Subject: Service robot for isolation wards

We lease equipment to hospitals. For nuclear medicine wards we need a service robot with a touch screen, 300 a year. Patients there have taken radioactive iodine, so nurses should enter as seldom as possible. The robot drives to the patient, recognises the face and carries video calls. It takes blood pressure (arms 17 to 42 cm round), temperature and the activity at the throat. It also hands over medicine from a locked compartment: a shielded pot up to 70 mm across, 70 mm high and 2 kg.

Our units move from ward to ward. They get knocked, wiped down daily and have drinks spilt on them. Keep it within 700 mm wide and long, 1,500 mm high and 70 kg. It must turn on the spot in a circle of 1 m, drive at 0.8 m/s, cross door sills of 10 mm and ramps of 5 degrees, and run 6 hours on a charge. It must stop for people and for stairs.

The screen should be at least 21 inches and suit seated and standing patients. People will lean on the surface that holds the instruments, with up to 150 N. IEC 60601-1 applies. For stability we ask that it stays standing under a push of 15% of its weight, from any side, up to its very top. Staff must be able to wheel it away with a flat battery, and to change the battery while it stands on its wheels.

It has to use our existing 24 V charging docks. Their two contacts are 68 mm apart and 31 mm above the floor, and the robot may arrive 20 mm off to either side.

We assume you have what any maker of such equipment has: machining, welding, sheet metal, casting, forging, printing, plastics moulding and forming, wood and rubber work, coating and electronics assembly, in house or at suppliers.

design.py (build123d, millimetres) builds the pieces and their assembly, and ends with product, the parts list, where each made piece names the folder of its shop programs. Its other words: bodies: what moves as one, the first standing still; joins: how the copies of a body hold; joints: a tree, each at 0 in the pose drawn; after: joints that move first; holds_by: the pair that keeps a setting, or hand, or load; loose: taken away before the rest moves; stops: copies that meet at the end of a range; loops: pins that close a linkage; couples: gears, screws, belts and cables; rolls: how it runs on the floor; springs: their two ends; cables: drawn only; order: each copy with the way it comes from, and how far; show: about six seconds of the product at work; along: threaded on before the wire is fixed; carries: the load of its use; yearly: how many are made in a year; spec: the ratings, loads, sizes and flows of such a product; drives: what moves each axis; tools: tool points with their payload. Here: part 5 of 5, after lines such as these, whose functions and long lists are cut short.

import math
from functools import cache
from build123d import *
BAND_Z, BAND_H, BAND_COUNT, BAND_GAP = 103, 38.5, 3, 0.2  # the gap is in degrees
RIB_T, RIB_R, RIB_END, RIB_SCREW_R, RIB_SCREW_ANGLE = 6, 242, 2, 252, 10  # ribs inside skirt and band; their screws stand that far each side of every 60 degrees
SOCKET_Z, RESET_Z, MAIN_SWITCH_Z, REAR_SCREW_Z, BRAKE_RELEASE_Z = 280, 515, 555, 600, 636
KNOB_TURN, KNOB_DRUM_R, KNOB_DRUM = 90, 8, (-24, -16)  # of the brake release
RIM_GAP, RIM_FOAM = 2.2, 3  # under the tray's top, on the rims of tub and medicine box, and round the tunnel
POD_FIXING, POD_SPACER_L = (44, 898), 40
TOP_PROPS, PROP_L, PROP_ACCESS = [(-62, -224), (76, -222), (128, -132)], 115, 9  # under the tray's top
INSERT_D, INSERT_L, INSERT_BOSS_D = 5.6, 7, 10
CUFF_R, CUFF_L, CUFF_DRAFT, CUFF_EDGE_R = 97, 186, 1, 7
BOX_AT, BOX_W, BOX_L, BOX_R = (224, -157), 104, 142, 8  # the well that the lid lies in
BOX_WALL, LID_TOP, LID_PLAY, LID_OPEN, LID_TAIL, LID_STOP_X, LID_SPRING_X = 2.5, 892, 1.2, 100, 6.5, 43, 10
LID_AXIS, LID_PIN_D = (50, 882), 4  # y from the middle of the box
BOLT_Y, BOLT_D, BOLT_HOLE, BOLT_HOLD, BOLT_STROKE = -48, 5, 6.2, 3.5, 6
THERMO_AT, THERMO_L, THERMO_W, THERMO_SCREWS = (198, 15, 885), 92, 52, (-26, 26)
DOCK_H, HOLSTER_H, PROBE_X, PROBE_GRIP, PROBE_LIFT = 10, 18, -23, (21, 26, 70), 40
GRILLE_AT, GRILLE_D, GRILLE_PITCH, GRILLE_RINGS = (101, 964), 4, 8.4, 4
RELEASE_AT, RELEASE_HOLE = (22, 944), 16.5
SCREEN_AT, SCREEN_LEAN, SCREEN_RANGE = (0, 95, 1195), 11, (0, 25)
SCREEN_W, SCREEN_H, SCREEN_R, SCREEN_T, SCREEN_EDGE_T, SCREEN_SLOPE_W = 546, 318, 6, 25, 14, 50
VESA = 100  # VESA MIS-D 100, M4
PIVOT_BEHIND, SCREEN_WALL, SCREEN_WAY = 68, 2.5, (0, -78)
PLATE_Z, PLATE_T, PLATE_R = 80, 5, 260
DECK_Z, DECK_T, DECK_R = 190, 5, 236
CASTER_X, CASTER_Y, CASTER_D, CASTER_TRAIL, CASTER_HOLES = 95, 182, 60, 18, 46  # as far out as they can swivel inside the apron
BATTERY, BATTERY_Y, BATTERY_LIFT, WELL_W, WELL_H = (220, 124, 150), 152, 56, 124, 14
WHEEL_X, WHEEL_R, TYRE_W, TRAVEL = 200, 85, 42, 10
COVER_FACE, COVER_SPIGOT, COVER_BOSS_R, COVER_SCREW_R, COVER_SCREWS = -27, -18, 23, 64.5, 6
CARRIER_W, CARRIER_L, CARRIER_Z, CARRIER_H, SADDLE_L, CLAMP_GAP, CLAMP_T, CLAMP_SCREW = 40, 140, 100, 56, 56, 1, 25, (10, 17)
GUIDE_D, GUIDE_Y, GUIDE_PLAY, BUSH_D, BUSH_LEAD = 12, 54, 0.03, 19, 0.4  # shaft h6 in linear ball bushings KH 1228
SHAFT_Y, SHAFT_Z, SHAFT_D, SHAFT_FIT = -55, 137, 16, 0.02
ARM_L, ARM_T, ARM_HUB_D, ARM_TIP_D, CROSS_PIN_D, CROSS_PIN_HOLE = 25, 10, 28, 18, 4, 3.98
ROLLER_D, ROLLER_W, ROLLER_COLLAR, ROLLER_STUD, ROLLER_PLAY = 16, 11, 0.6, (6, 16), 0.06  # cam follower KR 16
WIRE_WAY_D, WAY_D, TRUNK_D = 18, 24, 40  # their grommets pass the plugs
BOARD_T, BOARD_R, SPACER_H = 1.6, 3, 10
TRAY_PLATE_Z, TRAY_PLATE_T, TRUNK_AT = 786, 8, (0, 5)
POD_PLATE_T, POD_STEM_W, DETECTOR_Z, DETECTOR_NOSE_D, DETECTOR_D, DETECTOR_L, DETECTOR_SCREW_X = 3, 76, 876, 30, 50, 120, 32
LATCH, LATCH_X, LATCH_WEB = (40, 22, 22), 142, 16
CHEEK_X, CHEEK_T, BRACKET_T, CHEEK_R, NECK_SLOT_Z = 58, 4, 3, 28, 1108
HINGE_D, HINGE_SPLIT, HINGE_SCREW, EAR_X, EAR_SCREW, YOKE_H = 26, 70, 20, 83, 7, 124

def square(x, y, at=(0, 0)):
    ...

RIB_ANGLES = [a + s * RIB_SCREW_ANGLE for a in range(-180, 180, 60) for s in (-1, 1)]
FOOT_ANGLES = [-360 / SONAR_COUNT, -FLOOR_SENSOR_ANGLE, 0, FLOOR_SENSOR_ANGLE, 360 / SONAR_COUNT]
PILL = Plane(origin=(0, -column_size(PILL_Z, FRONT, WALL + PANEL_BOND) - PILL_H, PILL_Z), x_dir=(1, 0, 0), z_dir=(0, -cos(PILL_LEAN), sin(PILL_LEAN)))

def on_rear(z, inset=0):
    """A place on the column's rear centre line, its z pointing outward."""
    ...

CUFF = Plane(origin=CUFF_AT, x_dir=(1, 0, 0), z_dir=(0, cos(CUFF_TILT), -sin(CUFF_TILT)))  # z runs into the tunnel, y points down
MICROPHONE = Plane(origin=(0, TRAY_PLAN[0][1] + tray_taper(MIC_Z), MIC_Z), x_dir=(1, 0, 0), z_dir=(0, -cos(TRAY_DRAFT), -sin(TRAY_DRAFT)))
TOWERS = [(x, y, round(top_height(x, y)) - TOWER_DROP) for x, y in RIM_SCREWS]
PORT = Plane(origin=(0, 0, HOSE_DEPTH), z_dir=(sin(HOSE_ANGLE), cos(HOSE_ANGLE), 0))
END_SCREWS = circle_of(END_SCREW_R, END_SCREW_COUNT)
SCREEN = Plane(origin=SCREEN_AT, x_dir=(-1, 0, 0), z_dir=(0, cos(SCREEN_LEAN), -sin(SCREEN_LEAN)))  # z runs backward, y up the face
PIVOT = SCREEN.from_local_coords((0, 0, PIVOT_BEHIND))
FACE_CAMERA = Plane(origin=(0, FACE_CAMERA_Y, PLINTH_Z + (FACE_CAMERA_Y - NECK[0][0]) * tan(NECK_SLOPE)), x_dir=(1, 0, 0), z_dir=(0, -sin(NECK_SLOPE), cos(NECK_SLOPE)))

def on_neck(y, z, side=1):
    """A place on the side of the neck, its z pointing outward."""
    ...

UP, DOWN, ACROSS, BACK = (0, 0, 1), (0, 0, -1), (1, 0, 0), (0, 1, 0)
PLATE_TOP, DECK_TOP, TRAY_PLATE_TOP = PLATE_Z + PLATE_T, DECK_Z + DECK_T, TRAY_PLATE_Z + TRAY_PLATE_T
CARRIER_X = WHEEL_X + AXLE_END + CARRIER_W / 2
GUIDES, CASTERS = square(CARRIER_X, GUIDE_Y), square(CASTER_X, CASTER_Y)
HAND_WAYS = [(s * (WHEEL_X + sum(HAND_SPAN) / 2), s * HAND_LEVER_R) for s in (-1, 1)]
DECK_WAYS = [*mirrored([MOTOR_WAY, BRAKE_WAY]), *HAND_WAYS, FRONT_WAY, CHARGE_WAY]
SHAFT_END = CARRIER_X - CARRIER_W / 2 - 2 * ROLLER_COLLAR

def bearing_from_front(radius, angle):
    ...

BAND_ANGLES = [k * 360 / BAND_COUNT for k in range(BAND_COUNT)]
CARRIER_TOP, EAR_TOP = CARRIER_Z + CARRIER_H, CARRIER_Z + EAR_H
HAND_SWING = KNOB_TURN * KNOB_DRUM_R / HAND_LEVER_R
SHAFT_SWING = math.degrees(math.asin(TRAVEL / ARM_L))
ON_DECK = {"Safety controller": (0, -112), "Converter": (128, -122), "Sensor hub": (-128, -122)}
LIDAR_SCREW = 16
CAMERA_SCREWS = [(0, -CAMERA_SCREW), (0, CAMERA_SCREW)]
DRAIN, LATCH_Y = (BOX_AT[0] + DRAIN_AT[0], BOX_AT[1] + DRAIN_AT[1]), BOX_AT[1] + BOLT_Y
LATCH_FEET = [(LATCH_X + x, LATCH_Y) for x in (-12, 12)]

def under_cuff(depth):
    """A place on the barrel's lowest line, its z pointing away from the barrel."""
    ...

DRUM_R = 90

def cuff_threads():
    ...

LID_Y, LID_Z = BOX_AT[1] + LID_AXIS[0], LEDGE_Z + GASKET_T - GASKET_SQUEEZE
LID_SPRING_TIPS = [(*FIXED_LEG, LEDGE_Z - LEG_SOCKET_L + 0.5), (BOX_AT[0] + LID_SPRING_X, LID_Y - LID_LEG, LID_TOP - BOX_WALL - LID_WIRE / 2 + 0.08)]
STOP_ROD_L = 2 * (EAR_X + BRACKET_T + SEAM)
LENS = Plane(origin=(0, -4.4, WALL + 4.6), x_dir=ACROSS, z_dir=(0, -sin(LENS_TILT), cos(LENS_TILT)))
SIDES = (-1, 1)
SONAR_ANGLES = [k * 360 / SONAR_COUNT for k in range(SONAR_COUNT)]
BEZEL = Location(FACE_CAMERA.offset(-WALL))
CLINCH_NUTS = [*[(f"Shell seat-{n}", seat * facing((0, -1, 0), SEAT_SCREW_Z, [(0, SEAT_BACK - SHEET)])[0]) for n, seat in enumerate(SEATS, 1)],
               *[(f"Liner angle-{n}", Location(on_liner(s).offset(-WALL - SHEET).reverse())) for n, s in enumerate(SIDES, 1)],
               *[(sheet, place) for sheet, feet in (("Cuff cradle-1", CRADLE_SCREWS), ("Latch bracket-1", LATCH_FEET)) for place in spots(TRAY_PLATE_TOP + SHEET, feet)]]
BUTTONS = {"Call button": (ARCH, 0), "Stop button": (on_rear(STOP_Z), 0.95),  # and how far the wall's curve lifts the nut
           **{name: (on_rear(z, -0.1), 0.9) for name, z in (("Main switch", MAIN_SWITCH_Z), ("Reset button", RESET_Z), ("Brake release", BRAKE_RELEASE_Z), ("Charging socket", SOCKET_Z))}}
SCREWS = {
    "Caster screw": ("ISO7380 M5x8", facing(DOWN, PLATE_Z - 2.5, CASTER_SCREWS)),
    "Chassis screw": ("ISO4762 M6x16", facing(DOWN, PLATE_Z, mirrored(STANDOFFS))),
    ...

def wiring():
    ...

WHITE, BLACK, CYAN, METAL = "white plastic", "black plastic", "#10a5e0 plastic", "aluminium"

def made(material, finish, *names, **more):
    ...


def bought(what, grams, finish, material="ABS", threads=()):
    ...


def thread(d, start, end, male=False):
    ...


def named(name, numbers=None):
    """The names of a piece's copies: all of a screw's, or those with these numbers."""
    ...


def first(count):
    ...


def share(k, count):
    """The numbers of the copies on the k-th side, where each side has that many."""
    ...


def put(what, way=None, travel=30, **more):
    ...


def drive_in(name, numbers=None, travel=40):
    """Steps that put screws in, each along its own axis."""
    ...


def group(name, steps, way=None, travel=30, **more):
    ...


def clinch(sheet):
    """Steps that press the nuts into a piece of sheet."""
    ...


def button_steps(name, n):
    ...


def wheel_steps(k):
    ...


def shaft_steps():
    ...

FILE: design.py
def order():
    forward = (0, -1, 0)
    outward = lambda angle: bearing_from_front(1, angle) + (0,)
    contacts = [put("Contact block-1"), put(named("Charging pad", first(2)), BACK), *drive_in("Pad screw"), put(named("Pad nut", first(4)), forward)]
    chassis = [put("Chassis plate-1"), put("Apron-1", DOWN), put("Battery well-1", UP), put(["Grommet-9", *named("Rib spacer", first(len(RIB_ANGLES)))], UP),
               *[put([f"Caster plate-{n}", f"Caster fork-{n}", f"Caster wheel-{n}"], DOWN, 70) for n in first(4)], *drive_in("Caster screw"),
               *group("contacts", contacts, DOWN, 70), *drive_in("Block screw"),
               put(named("Guide post", first(4)) + named("Deck standoff", first(8)), UP), *drive_in("Chassis screw"),
               put(named("Stop ring", first(4)), UP, 110), *group("running gear", [*shaft_steps(), *wheel_steps(1), *wheel_steps(2)], UP, 200), *drive_in("Shaft block screw"), *drive_in("Bracket screw"),
               put(named("Guide washer", first(4)), DOWN), *drive_in("Guide screw"), put(named("Suspension spring", first(2)), UP, 60)]
    deck = [put("Deck-1"), put(named("Column post", first(4)), UP), *drive_in("Post screw"), put(named("Shoulder pillar", first(4)), UP), *drive_in("Pillar screw"),
            put(named("Buffer", first(2)), DOWN), *drive_in("Buffer screw"), put(named("Grommet", first(len(DECK_WAYS))), UP), put([f"{name}-1" for name in ON_DECK], UP), *drive_in("Deck unit screw"),
            put(named("Board spacer", first(4)), UP), put("Power board-1", UP), *drive_in("Power board screw")]
    seats = [step for n in first(2) for step in group(f"seat {n}", [put(f"Shell seat-{n}"), *clinch(f"Shell seat-{n}")], UP)]
    skirt = [step for n, way in enumerate((forward, BACK), 1) for step in group(f"skirt {n}", [put(f"Skirt-{n}"), put(f"Skirt rib-{n}", UP)], way, 290)]
    bands = []
    for n, middle in enumerate(BAND_ANGLES, 1):
        sonars = [put(f"Sonar-{k}", outward(a + 180)) for k, a in enumerate(SONAR_ANGLES, 1) if round(a * BAND_COUNT / 360) % BAND_COUNT + 1 == n]
        band = [put(f"Sonar band-{n}"), put(f"Band rib-{n}", DOWN), *sonars, put(named("Floor sensor", share(n, 2)), UP), *drive_in("Sensor screw", share(n, len(FOOT_ANGLES)))]
        bands += group(f"band {n}", band, outward(middle), 160)
    panel = [put("Electronics panel-1"), put(["Computer-1", "Wireless module-1", "Fan-1", "Rear spacer-1"], BACK), *drive_in("Computer screw"), *drive_in("Wireless screw"), *drive_in("Fan screw"),
             *drive_in("Spacer screw"), put(["Motor driver-1", "Motion controller-1", "Amplifier-1"], forward), put(named("Driver washer", first(4)), forward),
             *drive_in("Driver screw"), *drive_in("Controller screw"), put(named("Grommet", (10, 11)), BACK)]
    camera = [put("Camera bracket-1"), put("Depth camera-1", PILL.z_dir), *drive_in("Camera screw")]
    front = [put("Column front-1"), put("Front panel-1", BACK, 200), put("Slot ceiling-1", DOWN), put(["Slot liner left-1", "Slot liner right-1"], DOWN),
             put(named("Strut block", first(2)), BACK, 50), put(named("Front strut", first(2)), UP, 90), *drive_in("Strut block screw")]
    angles = [step for n in first(2) for step in group(f"angle {n}", [put(f"Liner angle-{n}"), *clinch(f"Liner angle-{n}")], UP)]
    cuff = [put("Cuff barrel-1"), put("Cuff ring-1", CUFF.z_dir, 200), *group("sleeve", [put("Cuff-1"), put("Mouth gasket-1", -CUFF.z_dir)], CUFF.z_dir, 170),
            *group("end ring", [put("Cuff end-1"), put("End gasket-1", -CUFF.z_dir)], CUFF.z_dir), *drive_in("Cuff end screw"), put("Hose coupling-1", Plane(Location(CUFF) * Location(PORT)).z_dir),
            *group("cradle", [put("Cuff cradle-1"), *clinch("Cuff cradle-1")], under_cuff(0).z_dir), *drive_in("Cuff screw")]
    pod = [put("Pod-1"), put("Pod window-1", forward), put("Pod camera-1", BACK, 60), put(named("Insert", first(2)), BACK, 50), put(named("Pod spacer", first(2)), BACK, 50)]
    box = [put("Medicine box-1", UP), put(named("Box washer", first(2)), UP, 120), *drive_in("Box screw"), put("Lid gasket-1", UP, 50),
           put(["Lid spring-1", "Lid sleeve-1", "Lid sleeve-2"], UP, 50), put("Medicine lid-1", UP, 50), put("Lid pin-1", ACROSS, 115), put("Box gasket-1", UP)]
    latch = [put("Latch bracket-1"), *clinch("Latch bracket-1"), put(["Latch-1", "Latch bolt-1"], UP), *drive_in("Latch screw")]
    tub = [put("Tray tub-1"), *button_steps("Call button", 1), put("Front microphone-1", MICROPHONE.z_dir),
           put("Rim cap-1", UP), put(["Rim gasket-1", "Short rim gasket-1"], UP), put("Short tunnel seal-1", UP)]
    instruments = [put("Tray plate-1"), put("Trunk grommet-1", UP), put(named("Neck pillar", first(4)), UP), *drive_in("Neck foot screw"), *box,
                   *group("latch", latch, (-1, 0, 0)), *drive_in("Cradle screw", (5, 6)), *group("pump", [put("Pump mount-1"), put("Pump-1", BACK, 45)], UP),
                   put(["Valve-1", "Valve-2", "Manifold-1", "USB hub-1", "Pod plate-1", *named("Board spacer", range(5, 9))], UP), *drive_in("Pod screw"),
                   put("Pod grommet-1", BACK, 8), *drive_in("USB hub screw"),
                   put("Cuff board-1", UP), *drive_in("Cuff board screw"), put("Radiation detector-1", BACK, 55), *drive_in("Detector screw"),
                   *group("pod", pod, forward, 60), *drive_in("Pod cover screw")]
    top = [put("Tray top-1"), put("Thermometer dock-1", UP), *drive_in("Thermometer screw"), put("Thermometer trim-1", forward, 10), put("Badge reader-1", DOWN),
           put(named("Insert", range(3, 3 + len(TOP_PROPS + TOWERS))), DOWN), put(named("Top prop", first(3)), DOWN), put("Tunnel seal-1", UP), put("Neck gasket-1", UP)]
    right = [put("Neck right-1"), put("Speaker-1", -on_neck(*GRILLE_AT, -1).z_dir)]
    side = on_neck(*RELEASE_AT).z_dir
    left = [put("Neck left-1"), put("Speaker-2", -side), put("Release nut-1", -side)]
    screen = [put("Screen back-1"), put("Display-1", -SCREEN.z_dir), put("Screen yoke-1", SCREEN.z_dir), *drive_in("Screen screw"), put("Screen bezel-1", -SCREEN.z_dir)]
    return [*chassis, *group("deck", deck, UP, 60), *drive_in("Deck screw"),
            *group("lidar", [put("Lidar bracket-1"), put("Lidar-1", UP), *drive_in("Lidar screw")], UP), *drive_in("Lidar foot screw"),
            put(named("Slot nut", (1, 2)), UP, 480), put(named("Slot nut", range(3, 9)), UP, 260), *group("panel", panel, BACK, 60), *drive_in("Panel screw"),
            *group("depth camera", camera, forward), *drive_in("Camera bar screw"),
            *group("tray", [*tub, *group("instruments", instruments, UP, 170), *drive_in("Tub screw"), *button_steps("Stop button", 2)], UP, 40), *drive_in("Tray screw"),
            put(named("Pillar seal", first(4)), UP), *group("tray top", top, UP, 150), *drive_in("Prop screw"), *drive_in("Rim screw", travel=150),
            # The tunnel goes in from above. Its hose is long enough to be coupled while it is held over the tray.
            *group("cuff", cuff, UP, 160), *drive_in("Cradle screw", first(4)), put("Neck grommet-1", UP),
            put(["Cheek left-1", "Cheek right-1"], UP), *drive_in("Neck screw"), put("Cheek grommet-1", (-1, 0, 0), 8), put(named("Cheek grommet", (2, 3)), ACROSS, 8),
            *[put([f"Hinge-{k}", f"Hinge rotor-{k}"], (s, 0, 0)) for k, s in enumerate(SIDES, 1)], *drive_in("Hinge screw"),
            *group("right cover", right, (-1, 0, 0), 125), *group("left cover", left, path=[[CHEEK_X + 4, 0, 0], [0, 0, 60], [0, 28, 260]]), *drive_in("Cover screw"), put("Release button-1", side, 22),
            *group("camera", [put("Camera bezel-1"), put("Face camera-1", Plane(BEZEL * Location(LENS)).z_dir), put(named("Microphone", first(2)), -FACE_CAMERA.z_dir)], FACE_CAMERA.z_dir),
            *group("screen", screen, -SCREEN.z_dir, 80), *drive_in("Ear screw"),
            put("Stop rod-1", ACROSS, STOP_ROD_L + 10), *[put(f"Rod washer-{k}", (s, 0, 0)) for k, s in enumerate(SIDES, 1)], *drive_in("Rod screw"),
            # The covers of base and column and the battery go on last, and so come off while tray and frame stay. A wheel drops out once its axle cap is off.
            # The tray opens with nothing cut: tunnel out (four screws and the coupling), screen and neck off and unplugged, the split grommet out,
            # then the screws of props and rim from below. The leads stay in the tub, and their plugs pass the cable way as the top lifts.
            put("Bumper-1", forward), put("Bumper-2", BACK), *skirt, *bands, *seats, *[step for n in first(len(RIB_ANGLES) // 2) for step in drive_in("Rib screw", share(n, 2), 130)],
            *group("shoulder", [put("Shoulder-1"), put("Slot nose-1", UP)], path=[[0, 0, 36], [0, -280, 0]]), *angles, *drive_in("Shoulder screw"),
            *group("column front", front, forward, 340), *drive_in("Slot screw"), *drive_in("Strut screw"),
            put("Battery-1", path=[[0, 0, BATTERY_LIFT], [0, 220, 0]]), *group("strap", [put("Battery strap-1"), put("Battery pad-1", DOWN, 60)], UP, 50), *drive_in("Strap screw"),
            *group("column rear", [put("Column rear-1"), *[step for n, name in enumerate(BUTTONS, 1) if n > 2 for step in button_steps(name, n)]], BACK, 290), *drive_in("Rear screw"),
            put("Thermometer-1", UP, PROBE_LIFT)]


def side_bodies(k, name):
    carrier = [f"{piece}-{k}" for piece in ("Wheel carrier", "Axle cap", "Axle", "Axle grommet", "Stator", "Encoder head", "Brake", "Wave washer")]
    wheel = [f"{piece}-{k}" for piece in ("Wheel hub", "Hub cover", "Rotor", "Tyre", "Lip seal", "Encoder ring", "Brake disc")]
    return {f"{name} carrier": carrier + named("Guide bush", share(k, 4)) + named("Clamp screw", share(k, 4)) + named("Bearing inner ring", share(k, 2)),
            f"{name} wheel": wheel + named("Bearing outer ring", share(k, 2)) + named("Hub screw", share(k, COVER_SCREWS)) + named("Disc screw", share(k, 3))}


def side_joins(k):
    pairs = [("Axle grommet", "Axle", "press"), ("Stator", "Axle", "press"), ("Encoder head", "Stator", "glue"), ("Rotor", "Wheel hub", "glue"), ("Tyre", "Wheel hub", "glue"),
             ("Lip seal", "Hub cover", "press"), ("Encoder ring", "Hub cover", "glue")]
    inner, outer = share(k, 2)
    return [*[[f"{a}-{k}", f"{b}-{k}", how] for a, b, how in pairs], *[[f"Guide bush-{n}", f"Wheel carrier-{k}", "press"] for n in share(k, 4)],
            [f"Bearing inner ring-{inner}", f"Axle-{k}", "press"], [f"Bearing outer ring-{inner}", f"Hub cover-{k}", "press"], [f"Bearing outer ring-{outer}", f"Wheel hub-{k}", "press"]]


BONDED = [("Front panel", "Column front"), ("Slot ceiling", "Column front"), ("Slot liner left", "Slot ceiling"), ("Slot liner right", "Slot ceiling"), ("Slot nose", "Shoulder"),
          ("Battery pad", "Battery strap"), ("Cuff ring", "Cuff barrel"), ("Mouth gasket", "Cuff"), ("End gasket", "Cuff end"),
          ("Tunnel seal", "Tray top"), ("Short tunnel seal", "Rim cap"), ("Rim cap", "Tray tub"), ("Neck gasket", "Tray top"),
          ("Rim gasket", "Tray tub"), ("Short rim gasket", "Tray tub"), ("Box gasket", "Medicine box"),
          ("Pod window", "Pod"), ("Pod camera", "Pod window"), ("Release nut", "Neck left"), ("Front microphone", "Tray tub"), ("Badge reader", "Tray top"),
          ("Pump mount", "Tray plate"), ("Pump", "Pump mount"), ("Manifold", "Tray plate"), ("Lid gasket", "Medicine box"),
          ("Camera bezel", "Neck right"), ("Face camera", "Camera bezel"), ("Screen bezel", "Display")]
DRIVES = list(enumerate(zip(SIDES, ("right", "left")), 1))
MOTOR, CASTER = "frameless outer-rotor motor 24 V 150 W, 5 N m, 120 x 24", "swivel caster 60, plate 60 x 60, 50 kg"
BRAKE, SHAFT_BRAKE = "spring-applied brake 24 V 6 W, 5 N m, 84 across, with hand release", "spring-applied holding brake 24 V 10 W, 12 N m, 94 across"
RELEASE = "quarter-turn cable control 22 mm with detents, break contact and clip-on head for two Bowden cables"
HINGE, LOCK, THERMOMETER = "torque hinge 2.5 N m", "solenoid lock 24 V 8 W with lid switch", "thermometer dock 5 V with display and sealing foot"

product = {
    "name": "Nuclear medicine ward robot",
    "yearly": 300,
    "pieces": {
        **made("ABS", "white paint", "Skirt", "Shoulder", "Column front", "Column rear", "Front panel", "Camera bezel"),
        **made("ABS", WHITE, "Slot ceiling", "Slot liner left", "Slot liner right", "Slot nose", "Screen bezel", "Cuff end", "Skirt rib", "Band rib", "Strut block"),
        **made("PC-ABS", WHITE, "Tray tub", "Tray top", "Rim cap", "Pod", "Cuff barrel", "Neck left", "Neck right", "Screen back", "Medicine box", "Medicine lid"),
        **made("PC", CYAN, "Cuff ring"),
        **made("PC", "#1c1c1e plastic", "Sonar band", "Pod window"),
        **made("mild steel S235", "black paint", "Chassis plate", "Apron", "Battery well", "Battery strap"),
        **made("mild steel S235", "zinc steel", "Shell seat", "Liner angle", "Front strut", "Camera bracket", "Cuff cradle", "Latch bracket", "Cheek left", "Cheek right", "Shaft arm", "Shaft brake bracket"),
        **made("mild steel S235", "white paint", "Pod plate"),
        **made("aluminium 5052-H32", METAL, "Deck", "Electronics panel", "Lidar bracket", "Tray plate"),
        **made("aluminium 5052-H32", "white paint", "Screen yoke"),
        **made("aluminium 6061-T6", METAL, "Wheel hub", "Hub cover", "Wheel carrier", "Axle cap", "Deck standoff", "Shoulder pillar", "Rear spacer", "Neck pillar", "Shaft block"),
        **made("aluminium 6063-T6", METAL, "Column post"),
        **made("alloy steel 42CrMo4", "blackened steel", "Axle"),
        **made("hardened shaft steel", "steel", "Guide post"),
        **made("steel C45", "blackened steel", "Cross shaft"),
        **made("stainless steel 303", "stainless steel", "Stop rod"),
        **made("stainless steel 304", "stainless steel", "Lid pin"),
        **made("spring steel", "steel", "Suspension spring"),
        **made("acetal (POM)", BLACK, "Contact block"),
        **made("copper", "nickel", "Charging pad"),
        **made("foam", "grey rubber", "Lid gasket", "End gasket", "Mouth gasket"),
        **made("FR4", "green plastic", "Power board", "Cuff board"),
        **{name: {"bought": size} for name, (size, _) in SCREWS.items()},
        "Slot screw": {"bought": SCREWS["Slot screw"][0], "finish": "blackened steel"},
        "Pad nut": {"bought": "ISO4032 M3"},
        "Roller nut": {"bought": "ISO4032 M6"},
        "Cross pin": {"bought": f"ISO2338 {CROSS_PIN_D}x{ARM_HUB_D}"},
        "Guide washer": bought("wide washer 6.4 x 18 x 1.6", 2.8, "zinc steel", "steel"),
        "Clinch nut": {"bought": "CLINCH M4"},
        "Driver washer": {"bought": "ISO7089 M4"},
        "Box washer": {"bought": "NYLON M4"},
        "Rod washer": bought("wide washer 4.3 x 16 x 1", 1.5, "stainless steel", "stainless steel 304"),
        "Wave washer": bought("wave washer 17.3 x 22, free 2 high, 60 N at 1", 0.4, "steel", "spring steel"),
        "Bearing inner ring": {"bought": "BEARING 6003"},
        "Bearing outer ring": {"bought": "BEARING 6003"},
        "Stator": bought(MOTOR, 950, "copper", "steel"),
        "Rotor": bought(MOTOR, 340, "steel", "steel"),
        "Brake": bought(BRAKE, 330, "blackened steel", "steel"),
        "Brake disc": bought(BRAKE, 80, "steel", "steel"),
        "Brake lever": bought(BRAKE, 35, "zinc steel", "steel"),
        "Shaft brake": bought(SHAFT_BRAKE, 640, "blackened steel", "steel"),
        "Shaft brake hub": bought(SHAFT_BRAKE, 150, "steel", "steel"),
        "Shaft bush": bought("flanged plain bush 16 x 18 x 12, steel with PTFE", 7, "steel", "steel"),

        "Track roller": bought("needle cam follower KR 16, sealed", 19, "steel", "steel", [thread(6, (0, 0, -ROLLER_STUD[1] / 2), (0, 0, -ROLLER_STUD[1]), True)]),
        "Encoder ring": bought("magnetic encoder ring 62 x 46, 4096 counts", 15, BLACK),
        "Encoder head": bought("magnetic encoder read head 5 V", 4, "green plastic"),
        "Lip seal": bought("lip seal 17 x 26 x 5", 4, "black rubber", "rubber NBR"),
        "Tyre": bought("solid polyurethane tyre 170 x 42", 350, "dark grey rubber", "TPU"),
        "Guide bush": bought("linear ball bushing KH 1228, sealed, 12 x 19 x 28", 19, "steel", "steel"),
        "Stop ring": bought("rubber washer 24 x 12 x 5", 2, "black rubber", "rubber NR"),
        "Buffer": bought("rubber buffer 20 x 24, M6", 11, "black rubber", "rubber NR", [thread(6, (0, 0, 0), (0, 0, -10))]),
        "Caster plate": bought(CASTER, 130, "zinc steel", "steel"),
        "Caster fork": bought(CASTER, 110, "zinc steel", "steel"),
        "Caster wheel": bought(CASTER, 70, "dark grey plastic", "PA6"),
        "Battery": bought("lithium iron phosphate battery 24 V 35 Ah with protection board, thermistor, 30 A fuse and CAN charge gauge", 7200, "#2255aa plastic"),
        "Bumper": bought("pressure-sensitive safety edge 26 x 25 x 550, hollow profile, switches at 2, with 10 of overtravel", 200, "black rubber", "rubber EPDM"),
        **{name: bought(f"self-adhesive closed-cell foam strip 3 x {RIM_FOAM}, {length} long", length / 500, finish, "foam") for name, length, finish in (
            ("Rim gasket", 1460, "white rubber"), ("Short rim gasket", 40, "white rubber"), ("Box gasket", 530, "white rubber"), ("Tunnel seal", 420, "grey rubber"), ("Short tunnel seal", 130, "grey rubber"))},
        "Neck gasket": bought("self-adhesive closed-cell foam strip 5 x 1.5, 780 long", 1.3, "grey rubber", "foam"),
        "Neck grommet": bought("split sealing grommet for a hole of 36, five leads", 10, "black rubber", "rubber EPDM"),
        "Pillar seal": bought("rubber sealing washer 20 x 12 x 3", 0.7, "black rubber", "rubber EPDM"),
        "Hose coupling": bought("quick coupling for hose of 4 bore, M5", 9, "nickel", "brass", [thread(5, (0, 0, 0), (0, 0, -5), True)]),
        "Battery pad": bought("self-adhesive foam strip 30 x 200 x 6", 5, "black rubber", "foam"),
        "Sonar": bought("ultrasonic ranging module 5 V, RS485", 20, BLACK),
        "Floor sensor": bought("infrared time-of-flight floor sensor 24 V on an angled foot, contact closed while it sees the floor", 12, BLACK),
        "Lidar": bought("lidar 270 degrees, 12 V 4 W", 190, BLACK, threads=[thread(3, (s * LIDAR_SCREW, 0, 0), (s * LIDAR_SCREW, 0, 8)) for s in SIDES]),
        "Motor driver": bought("two-channel servo driver 24 V, 15 A a channel", 450, "black paint", METAL),
        "Converter": bought("DC converter 24 V to 19, 12 and 5 V, 150 W", 220, METAL, METAL),
        "Sensor hub": bought("sensor hub with inertial unit, 12 V", 90, "dark grey plastic"),
        "Safety controller": bought("two-channel safety controller 24 V with read-back, reset, watchdog and timer", 150, "yellow plastic"),
        "Computer": bought("fanless industrial computer 19 V 35 W", 1300, "black paint", METAL),
        "Wireless module": bought("wireless module 5 V", 30, BLACK),
        "Motion controller": bought("motion controller 12 V, CAN", 140, "#2255aa plastic"),
        "Amplifier": bought("audio amplifier 12 V, 2 x 5 W", 45, BLACK),
        "USB hub": bought("isolated USB hub 5 V", 35, BLACK),
        "Fan": bought("fan 12 V 1 W, 60 x 15", 35, BLACK),
        "Depth camera": bought("depth camera 5 V 3 W", 75, "light grey plastic", threads=[thread(3, (*p, 0), (*p, 6)) for p in CAMERA_SCREWS]),
        "Slot nut": bought("T-slot nut M5, slot 8", 7, "zinc steel", "steel", [thread(5, (0, 0, -0.5), (0, 0, -7.2))]),
        "Board spacer": bought("hexagon spacer M3 x 10, male and female", 2, "brass", "brass", [thread(3, (0, 0, 0), (0, 0, -4), True), thread(3, (0, 0, SPACER_H), (0, 0, SPACER_H - 7))]),
        **{name: bought(f"hexagon spacer M4 x {length}, male and female", grams, finish, material, [thread(4, (0, 0, 0), (0, 0, -stud), True), thread(4, (0, 0, length), (0, 0, length - 10))])
           for name, length, stud, grams, finish, material in (("Top prop", PROP_L, 6, 14, METAL, METAL), ("Pod spacer", POD_SPACER_L, 6, 5, METAL, METAL),
                                                               ("Rib spacer", BAND_Z - RIB_T - PLATE_TOP, PLATE_T, 4, "zinc steel", "steel"))},
        "Insert": bought("knurled insert M4 x 7 for plastics", 1, "brass", "brass", [thread(4, (0, 0, 0), (0, 0, INSERT_L))]),
        "Lid sleeve": bought("spacer tube 7 x 4.2 x 36", 1, WHITE, "PA6"),
        **{name: bought(f"rubber grommet for a hole of {d} in sheet of {sheet}", d / 12, "black rubber", "rubber EPDM") for name, d, sheet in (
            ("Grommet", WAY_D, DECK_T), ("Trunk grommet", TRUNK_D, TRAY_PLATE_T), ("Pod grommet", WIRE_WAY_D, POD_PLATE_T), ("Cheek grommet", WIRE_WAY_D, CHEEK_T))},
        "Axle grommet": bought("rubber cable grip 8 x 5", 0.5, "black rubber", "rubber NBR"),
        "Call button": bought("illuminated piezo button 22 mm, 5 V", 20, "#30e0f0 plastic", threads=[thread(22, (0, 0, 0), (0, 0, -10), True)]),
        "Stop button": bought("emergency stop button 22 mm, two break contacts, 24 V 3 A", 60, "#701418 plastic", threads=[thread(22, (0, 0, 0), (0, 0, -14), True)]),
        "Main switch": bought("latching main switch 22 mm, 24 V 10 A", 40, "stainless steel", threads=[thread(22, (0, 0, 0), (0, 0, -14), True)]),
        "Reset button": bought("reset push button 22 mm, 24 V", 30, "#2255aa plastic", threads=[thread(22, (0, 0, 0), (0, 0, -14), True)]),
        "Brake release": bought(RELEASE, 45, "grey plastic", threads=[thread(22, (0, 0, 0), (0, 0, -14), True)]),
        "Brake knob": bought(RELEASE, 20, "grey plastic", "zinc"),
        "Charging socket": bought("charging socket 22 mm, three poles, 30 V 8 A", 25, BLACK, threads=[thread(22, (0, 0, 0), (0, 0, -14), True)]),
        "Release button": bought("latching cuff release button 16 mm, pull to reset, break contact 24 V 1 A", 12, "#c0141e plastic", threads=[thread(16, (0, 0, 0), (0, 0, -12), True)]),
        "Button nut": bought("panel nut M22 x 1", 4, "nickel", "brass", [thread(22, (0, 0, 0), (0, 0, 3))]),
        "Release nut": bought("panel nut M16 x 1", 3, "nickel", "brass", [thread(16, (0, 0, 0), (0, 0, 3))]),
        "Microphone": bought("microphone capsule 5 V", 2, "grey plastic"),
        "Front microphone": bought("microphone 5 V with oblong grille", 2, "grey plastic"),
        "Cuff": bought("tunnel cuff with bladder and washable sleeve, arms 17 to 42 cm", 900, "#0b2f52 plastic",
                       threads=[thread(5, a, b) for a, b in cuff_threads()] + [thread(5, PORT.offset(DRUM_R).origin, PORT.offset(DRUM_R - 7).origin)]
                       + [thread(3, (*p, CUFF_L + RIM_GAP), (*p, CUFF_L + RIM_GAP - 8)) for p in END_SCREWS]),
        "Pump": bought("diaphragm air pump 24 V 5 W", 65, "steel"),
        "Pump mount": bought("foam pump mount 27", 2, "black rubber", "foam"),
        "Valve": bought("solenoid air valve 24 V 1 W, open without power", 16, "#2255aa plastic"),
        "Manifold": bought("air manifold, five ports of 4, with relief valve 300 mmHg", 8, WHITE),
        "Radiation detector": bought("scintillation probe with lead collimator, 5 V", 1300, "stainless steel", "steel"),
        "Pod camera": bought("camera module 5 V, 20 x 20", 25, BLACK),
        "Face camera": bought("miniature face camera 5 V, 10 x 14, with two microphone inputs", 6, "#202838 plastic"),
        "Badge reader": bought("badge reader 5 V", 20, BLACK),
        "Speaker": bought("speaker 66 mm, 5 W", 90, BLACK),
        "Thermometer": bought("cordless infrared hand thermometer", 60, WHITE),
        "Thermometer dock": bought(THERMOMETER, 110, WHITE, threads=[thread(3, (x, 0, 0), (x, 0, 8)) for x in THERMO_SCREWS]),
        "Thermometer trim": bought(THERMOMETER, 5, CYAN),
        "Latch": bought(LOCK, 80, "zinc steel", "steel", [thread(3, (x - LATCH_X, 0, -LATCH[2] / 2), (x - LATCH_X, 0, 5.5 - LATCH[2] / 2)) for x, _ in LATCH_FEET]),
        "Latch bolt": bought(LOCK, 14, "stainless steel", "steel"),
        "Lid spring": bought("torsion spring 1 x 8, 20 coils, 0.08 N m", 3, "stainless steel", "stainless steel 304"),
        "Hinge": bought(HINGE, 50, "steel", "steel"),
        "Hinge rotor": bought(HINGE, 50, "steel", "steel", [thread(4, (0, s * EAR_SCREW, EAR_X - CHEEK_X), (0, s * EAR_SCREW, EAR_X - CHEEK_X - 10)) for s in SIDES]),
        "Display": bought("open-frame touch monitor 23.6 inch, USB-C, 12 V 20 W", 3200, "#34466a plastic",
                          threads=[thread(4, (*p, SCREEN_T - SCREEN_WALL), (*p, SCREEN_T - SCREEN_WALL - 9)) for p in square(VESA / 2, VESA / 2)]),
    },
    "bodies": {
        "frame": ["Chassis plate-1"],
        **side_bodies(1, "right"), **side_bodies(2, "left"),
        **{f"caster {n}": [f"Caster fork-{n}"] for n in first(4)},
        **{f"caster wheel {n}": [f"Caster wheel-{n}"] for n in first(4)},
        "screen": ["Screen back-1", "Screen bezel-1", "Display-1", "Screen yoke-1", "Hinge rotor-1", "Hinge rotor-2", *named("Screen screw"), *named("Ear screw")],
        "cross shaft": ["Cross shaft-1", "Shaft brake hub-1", *named("Cross pin", first(3)), *[f"{piece}-{k}" for piece in ("Shaft arm", "Track roller", "Roller nut") for k in first(2)]],
        **{f"{name} brake lever": [f"Brake lever-{k}"] for k, (_, name) in DRIVES},
        "brake knob": ["Brake knob-1"],
        "lid": ["Medicine lid-1"],
        "bolt": ["Latch bolt-1"],
        "probe": ["Thermometer-1"],
    },
    "joins": [
        ["Apron-1", "Chassis plate-1", "weld"],  # stitched from outside
        ["Battery well-1", "Chassis plate-1", "weld"],
        *side_joins(1), *side_joins(2),
        *[[pin, "Cross shaft-1", "press"] for pin in named("Cross pin", first(3))],
        *[[f"{a}-1", f"{b}-1", "glue"] for a, b in BONDED],
        *[[f"{a}-{n}", f"{b}-{n}", "glue"] for a, b, count in (("Skirt rib", "Skirt", 2), ("Band rib", "Sonar band", BAND_COUNT)) for n in first(count)],
        *[[f"Bumper-{n}", "Apron-1", "glue"] for n in first(2)],
        *[[f"{a}-{n}", b, "glue"] for n in first(2) for a, b in (("Strut block", "Column front-1"), ("Valve", "Tray plate-1"))],
        *[[f"Stop ring-{n}", "Chassis plate-1", "glue"] for n in first(4)],
        ["Speaker-1", "Neck right-1", "glue"], ["Speaker-2", "Neck left-1", "glue"],
        *[[f"Microphone-{n}", "Camera bezel-1", "glue"] for n in first(2)],
        *[[f"Grommet-{n}", sheet, "snap"] for n, sheet in enumerate(["Deck-1"] * len(DECK_WAYS) + ["Chassis plate-1"] + ["Electronics panel-1"] * 2, 1)],
        ["Trunk grommet-1", "Tray plate-1", "snap"], ["Pod grommet-1", "Pod plate-1", "snap"],
        *[[f"Cheek grommet-{n}", f"Cheek {side}-1", "snap"] for n, side in enumerate(("right", "left", "left"), 1)],
        *[[f"Clinch nut-{n}", sheet, "press"] for n, (sheet, _) in enumerate(CLINCH_NUTS, 1)],
        *[[f"Insert-{n}", cover, "press"] for n, cover in enumerate(["Pod-1"] * 2 + ["Tray top-1"] * len(TOP_PROPS + TOWERS), 1)],  # they are melted in, and their knurls hold them
        ["Lid pin-1", "Medicine box-1", "glue"],
    ],
    "joints": [
        *[{"name": f"{name} suspension", "type": "slide", "on": "frame", "moves": f"{name} carrier", "at": [s * CARRIER_X, GUIDE_Y, CARRIER_Z + CARRIER_H / 2], "axis": UP, "range": [-TRAVEL, TRAVEL]}
          for _, (s, name) in DRIVES],
        *[{"name": f"{name} wheel", "type": "hinge", "on": f"{name} carrier", "moves": f"{name} wheel", "at": [s * WHEEL_X, 0, WHEEL_R], "axis": ACROSS} for _, (s, name) in DRIVES],
        {"name": "cross shaft", "type": "hinge", "on": "frame", "moves": "cross shaft", "at": [0, SHAFT_Y, SHAFT_Z], "axis": ACROSS, "range": [-SHAFT_SWING, SHAFT_SWING]},
        {"name": "brake release", "type": "hinge", "on": "frame", "moves": "brake knob", "at": list(on_rear(BRAKE_RELEASE_Z).origin), "axis": list(on_rear(BRAKE_RELEASE_Z).z_dir),
         "range": [0, KNOB_TURN], "holds_by": ["Brake release-1", "Brake knob-1"]},
        *[{"name": f"{name} brake lever", "type": "hinge", "on": f"{name} carrier", "moves": f"{name} brake lever", "at": [HAND_WAYS[k - 1][0], 0, WHEEL_R], "axis": [s, 0, 0], "range": [0, HAND_SWING]}
          for k, (s, name) in DRIVES],
        *[{"name": f"swivel {n}", "type": "hinge", "on": "frame", "moves": f"caster {n}", "at": [x, y, PLATE_Z - 10], "axis": UP} for n, (x, y) in enumerate(CASTERS, 1)],
        *[{"name": f"caster wheel {n}", "type": "hinge", "on": f"caster {n}", "moves": f"caster wheel {n}", "at": [x, y + CASTER_TRAIL, CASTER_D / 2], "axis": ACROSS} for n, (x, y) in enumerate(CASTERS, 1)],
        {"name": "screen tilt", "type": "hinge", "on": "frame", "moves": "screen", "at": list(PIVOT), "axis": [-1, 0, 0], "range": [lean - SCREEN_LEAN for lean in SCREEN_RANGE],
         "holds_by": ["Hinge-1", "Hinge rotor-1"]},  # the second hinge holds as much
        {"name": "latch", "type": "slide", "on": "frame", "moves": "bolt", "at": [LATCH_X, LATCH_Y, LID_AXIS[1]], "axis": [-1, 0, 0], "range": [0, BOLT_STROKE]},
        {"name": "medicine lid", "type": "hinge", "on": "frame", "moves": "lid", "at": [BOX_AT[0], LID_Y, LID_AXIS[1]], "axis": [-1, 0, 0], "range": [0, LID_OPEN],
         "after": {"latch": BOLT_STROKE}, "holds_by": ["Latch bolt-1", "Medicine lid-1"]},
        {"name": "thermometer", "type": "slide", "on": "frame", "moves": "probe", "at": [THERMO_AT[0] + PROBE_X, THERMO_AT[1], THERMO_AT[2] + DOCK_H + HOLSTER_H / 2], "axis": UP,
         "range": [0, PROBE_LIFT], "loose": True},
    ],
    "stops": [
        *[{"joint": f"{name} suspension", "at": at, "between": [f"Wheel carrier-{k}", stop]} for k, (_, name) in DRIVES for at, stop in ((-TRAVEL, f"Stop ring-{2 * k}"), (TRAVEL, f"Buffer-{k}"))],
        *[{"joint": "screen tilt", "at": lean - SCREEN_LEAN, "between": ["Screen yoke-1", "Stop rod-1"]} for lean in SCREEN_RANGE],
        *[{"joint": "latch", "at": at, "between": ["Latch bolt-1", "Latch-1"]} for at in (0, BOLT_STROKE)],
        {"joint": "medicine lid", "at": LID_OPEN, "between": ["Medicine lid-1", "Medicine box-1"]},
        *[{"joint": "brake release", "at": at, "between": ["Brake knob-1", "Brake release-1"]} for at in (0, KNOB_TURN)],
    ],
    "loops": [{"between": [f"{name} carrier", "cross shaft"], "type": "slot", "along": BACK, "at": [s * (SHAFT_END + ROLLER_COLLAR + ROLLER_W / 2), SHAFT_Y + ARM_L, SHAFT_Z], "axis": ACROSS}
              for _, (s, name) in DRIVES],
    "couples": [{"follows": f"{name} brake lever", "drive": "brake release", "ratio": HAND_SWING / KNOB_TURN, "cable": True} for _, (_, name) in DRIVES],
    "springs": [
        *[{"copy": f"Suspension spring-{k}", "from": [f"{name} carrier", [s * CARRIER_X, 0, CARRIER_TOP]], "to": ["frame", [s * CARRIER_X, 0, DECK_Z]]} for k, (s, name) in DRIVES],
        {"copy": "Lid spring-1", "from": ["frame", LID_SPRING_TIPS[0]], "to": ["lid", LID_SPRING_TIPS[1]]},
    ],
    "drives": [
        *[{"joint": f"{name} wheel", "by": [f"Stator-{k}", f"Rotor-{k}"], "rated": 5, "peak": 12, "speed": 540, "brake": True} for k, (_, name) in DRIVES],
        {"joint": "latch", "by": ["Latch-1", "Latch bolt-1"], "rated": 8, "peak": 15, "speed": 100},
    ],
    "tools": [{"on": "Medicine box-1", "at": [*BOX_AT, 830], "payload_kg": 2}],
    "rolls": {"along": [0, -1, 0], "wheels": [*[[f"{name} wheel", f"Tyre-{k}"] for k, (_, name) in DRIVES], *[[f"caster wheel {n}", f"Caster wheel-{n}"] for n in first(4)]]},
    "carries": [{"on": ["Tray top-1"], "newtons": 150}],
    # Rails: the battery gives 24 V (29.2 at the end of a charge), 30 A to the power board; the charging pads and the charging socket feed it through a diode each, so that they stay dead.
    #   Fuse 25 A, then two relays in series, 20 A peak: motor driver -> each hub motor (phases and encoder in one lead, through the axle). The first relay charges
    #     the driver through 22 ohm, the second bridges that. Between them, fused at 1.1 A and switched by a transistor: both brakes, 0.25 A each.
    #   Fuse 7.5 A, then the main switch: the converter. From there, fused at 1.5 A: the safety controller with the shaft brake (0.4 A), and the cuff board's logic and lock.
    #   Air rail, fused at 0.5 A, through the first relay's break contact, the safety controller and the release button: pump and both valves. So the cuff holds air
    #     only while that relay has cut off motors and brake coils, and for 180 s at most. The release button latches, and the cuff board senses it.
    #   The battery's gauge tells the motion controller the charge left, and by the charging current that it has docked. It parks and calls for help with 10% left.
    #   The brake release needs no power: a quarter turn lifts both wheel brakes by Bowden cables. Its contact and that of the charging socket, in series, bar driving.
    #   Converter: 19 V 3 A to the computer; 12 V 4 A and 5 V 3 A through it to screen (one USB-C lead), lidar, fan, amplifier, motion controller, cameras and USB hub.
    # Safety controller: it works both relays, the brakes and the air rail at the motion controller's request, and reads back each relay's break contact at every start.
    #   The stop button (two channels), a safety edge, a floor sensor (six in series) or a silent watchdog drops them all; after the stop button it waits for the reset button.
    #   It lifts the shaft brake just before the wheels turn, and lets it close once they stand.
    # Sensor hub: nine sonars on one RS485 chain -> motion controller -> motor driver (CAN) and computer.
    # Cuff board: pump, bleed valve, dump valve, lock, pressure sensor, thermometer dock, call and release buttons -> USB hub.
    # USB hub: face camera with two microphones, pod camera, radiation detector, microphone, badge reader -> computer. Amplifier: both speakers.
    "cables": wiring(),
    "order": order(),
    "show": [
        {"move": {"roll": 220}, "seconds": 0.8, "steady": True},
        {"move": {"roll": 250, "right suspension": TRAVEL / 2}, "seconds": 0.11, "steady": True},
        {"move": {"roll": 280, "right suspension": 0}, "seconds": 0.11, "steady": True},
        {"move": {"roll": 500}, "seconds": 0.8, "steady": True},
        {"move": {"screen tilt": SCREEN_RANGE[1] - SCREEN_LEAN, "thermometer": PROBE_LIFT}, "seconds": 0.8},
        {"move": {"latch": BOLT_STROKE}, "seconds": 0.2},
        {"move": {"medicine lid": LID_OPEN}, "seconds": 1},
        {"move": {"medicine lid": 0, "screen tilt": 0, "thermometer": 0}, "seconds": 1},
        {"move": {"latch": 0}, "seconds": 0.2},
        {"move": {"roll": 0}, "seconds": 1.6},
    ],
    "spec": {"size": [614, None, 1350], "grams": 56000, "volts": 24, "watts": 110, "run_hours": 6},
}
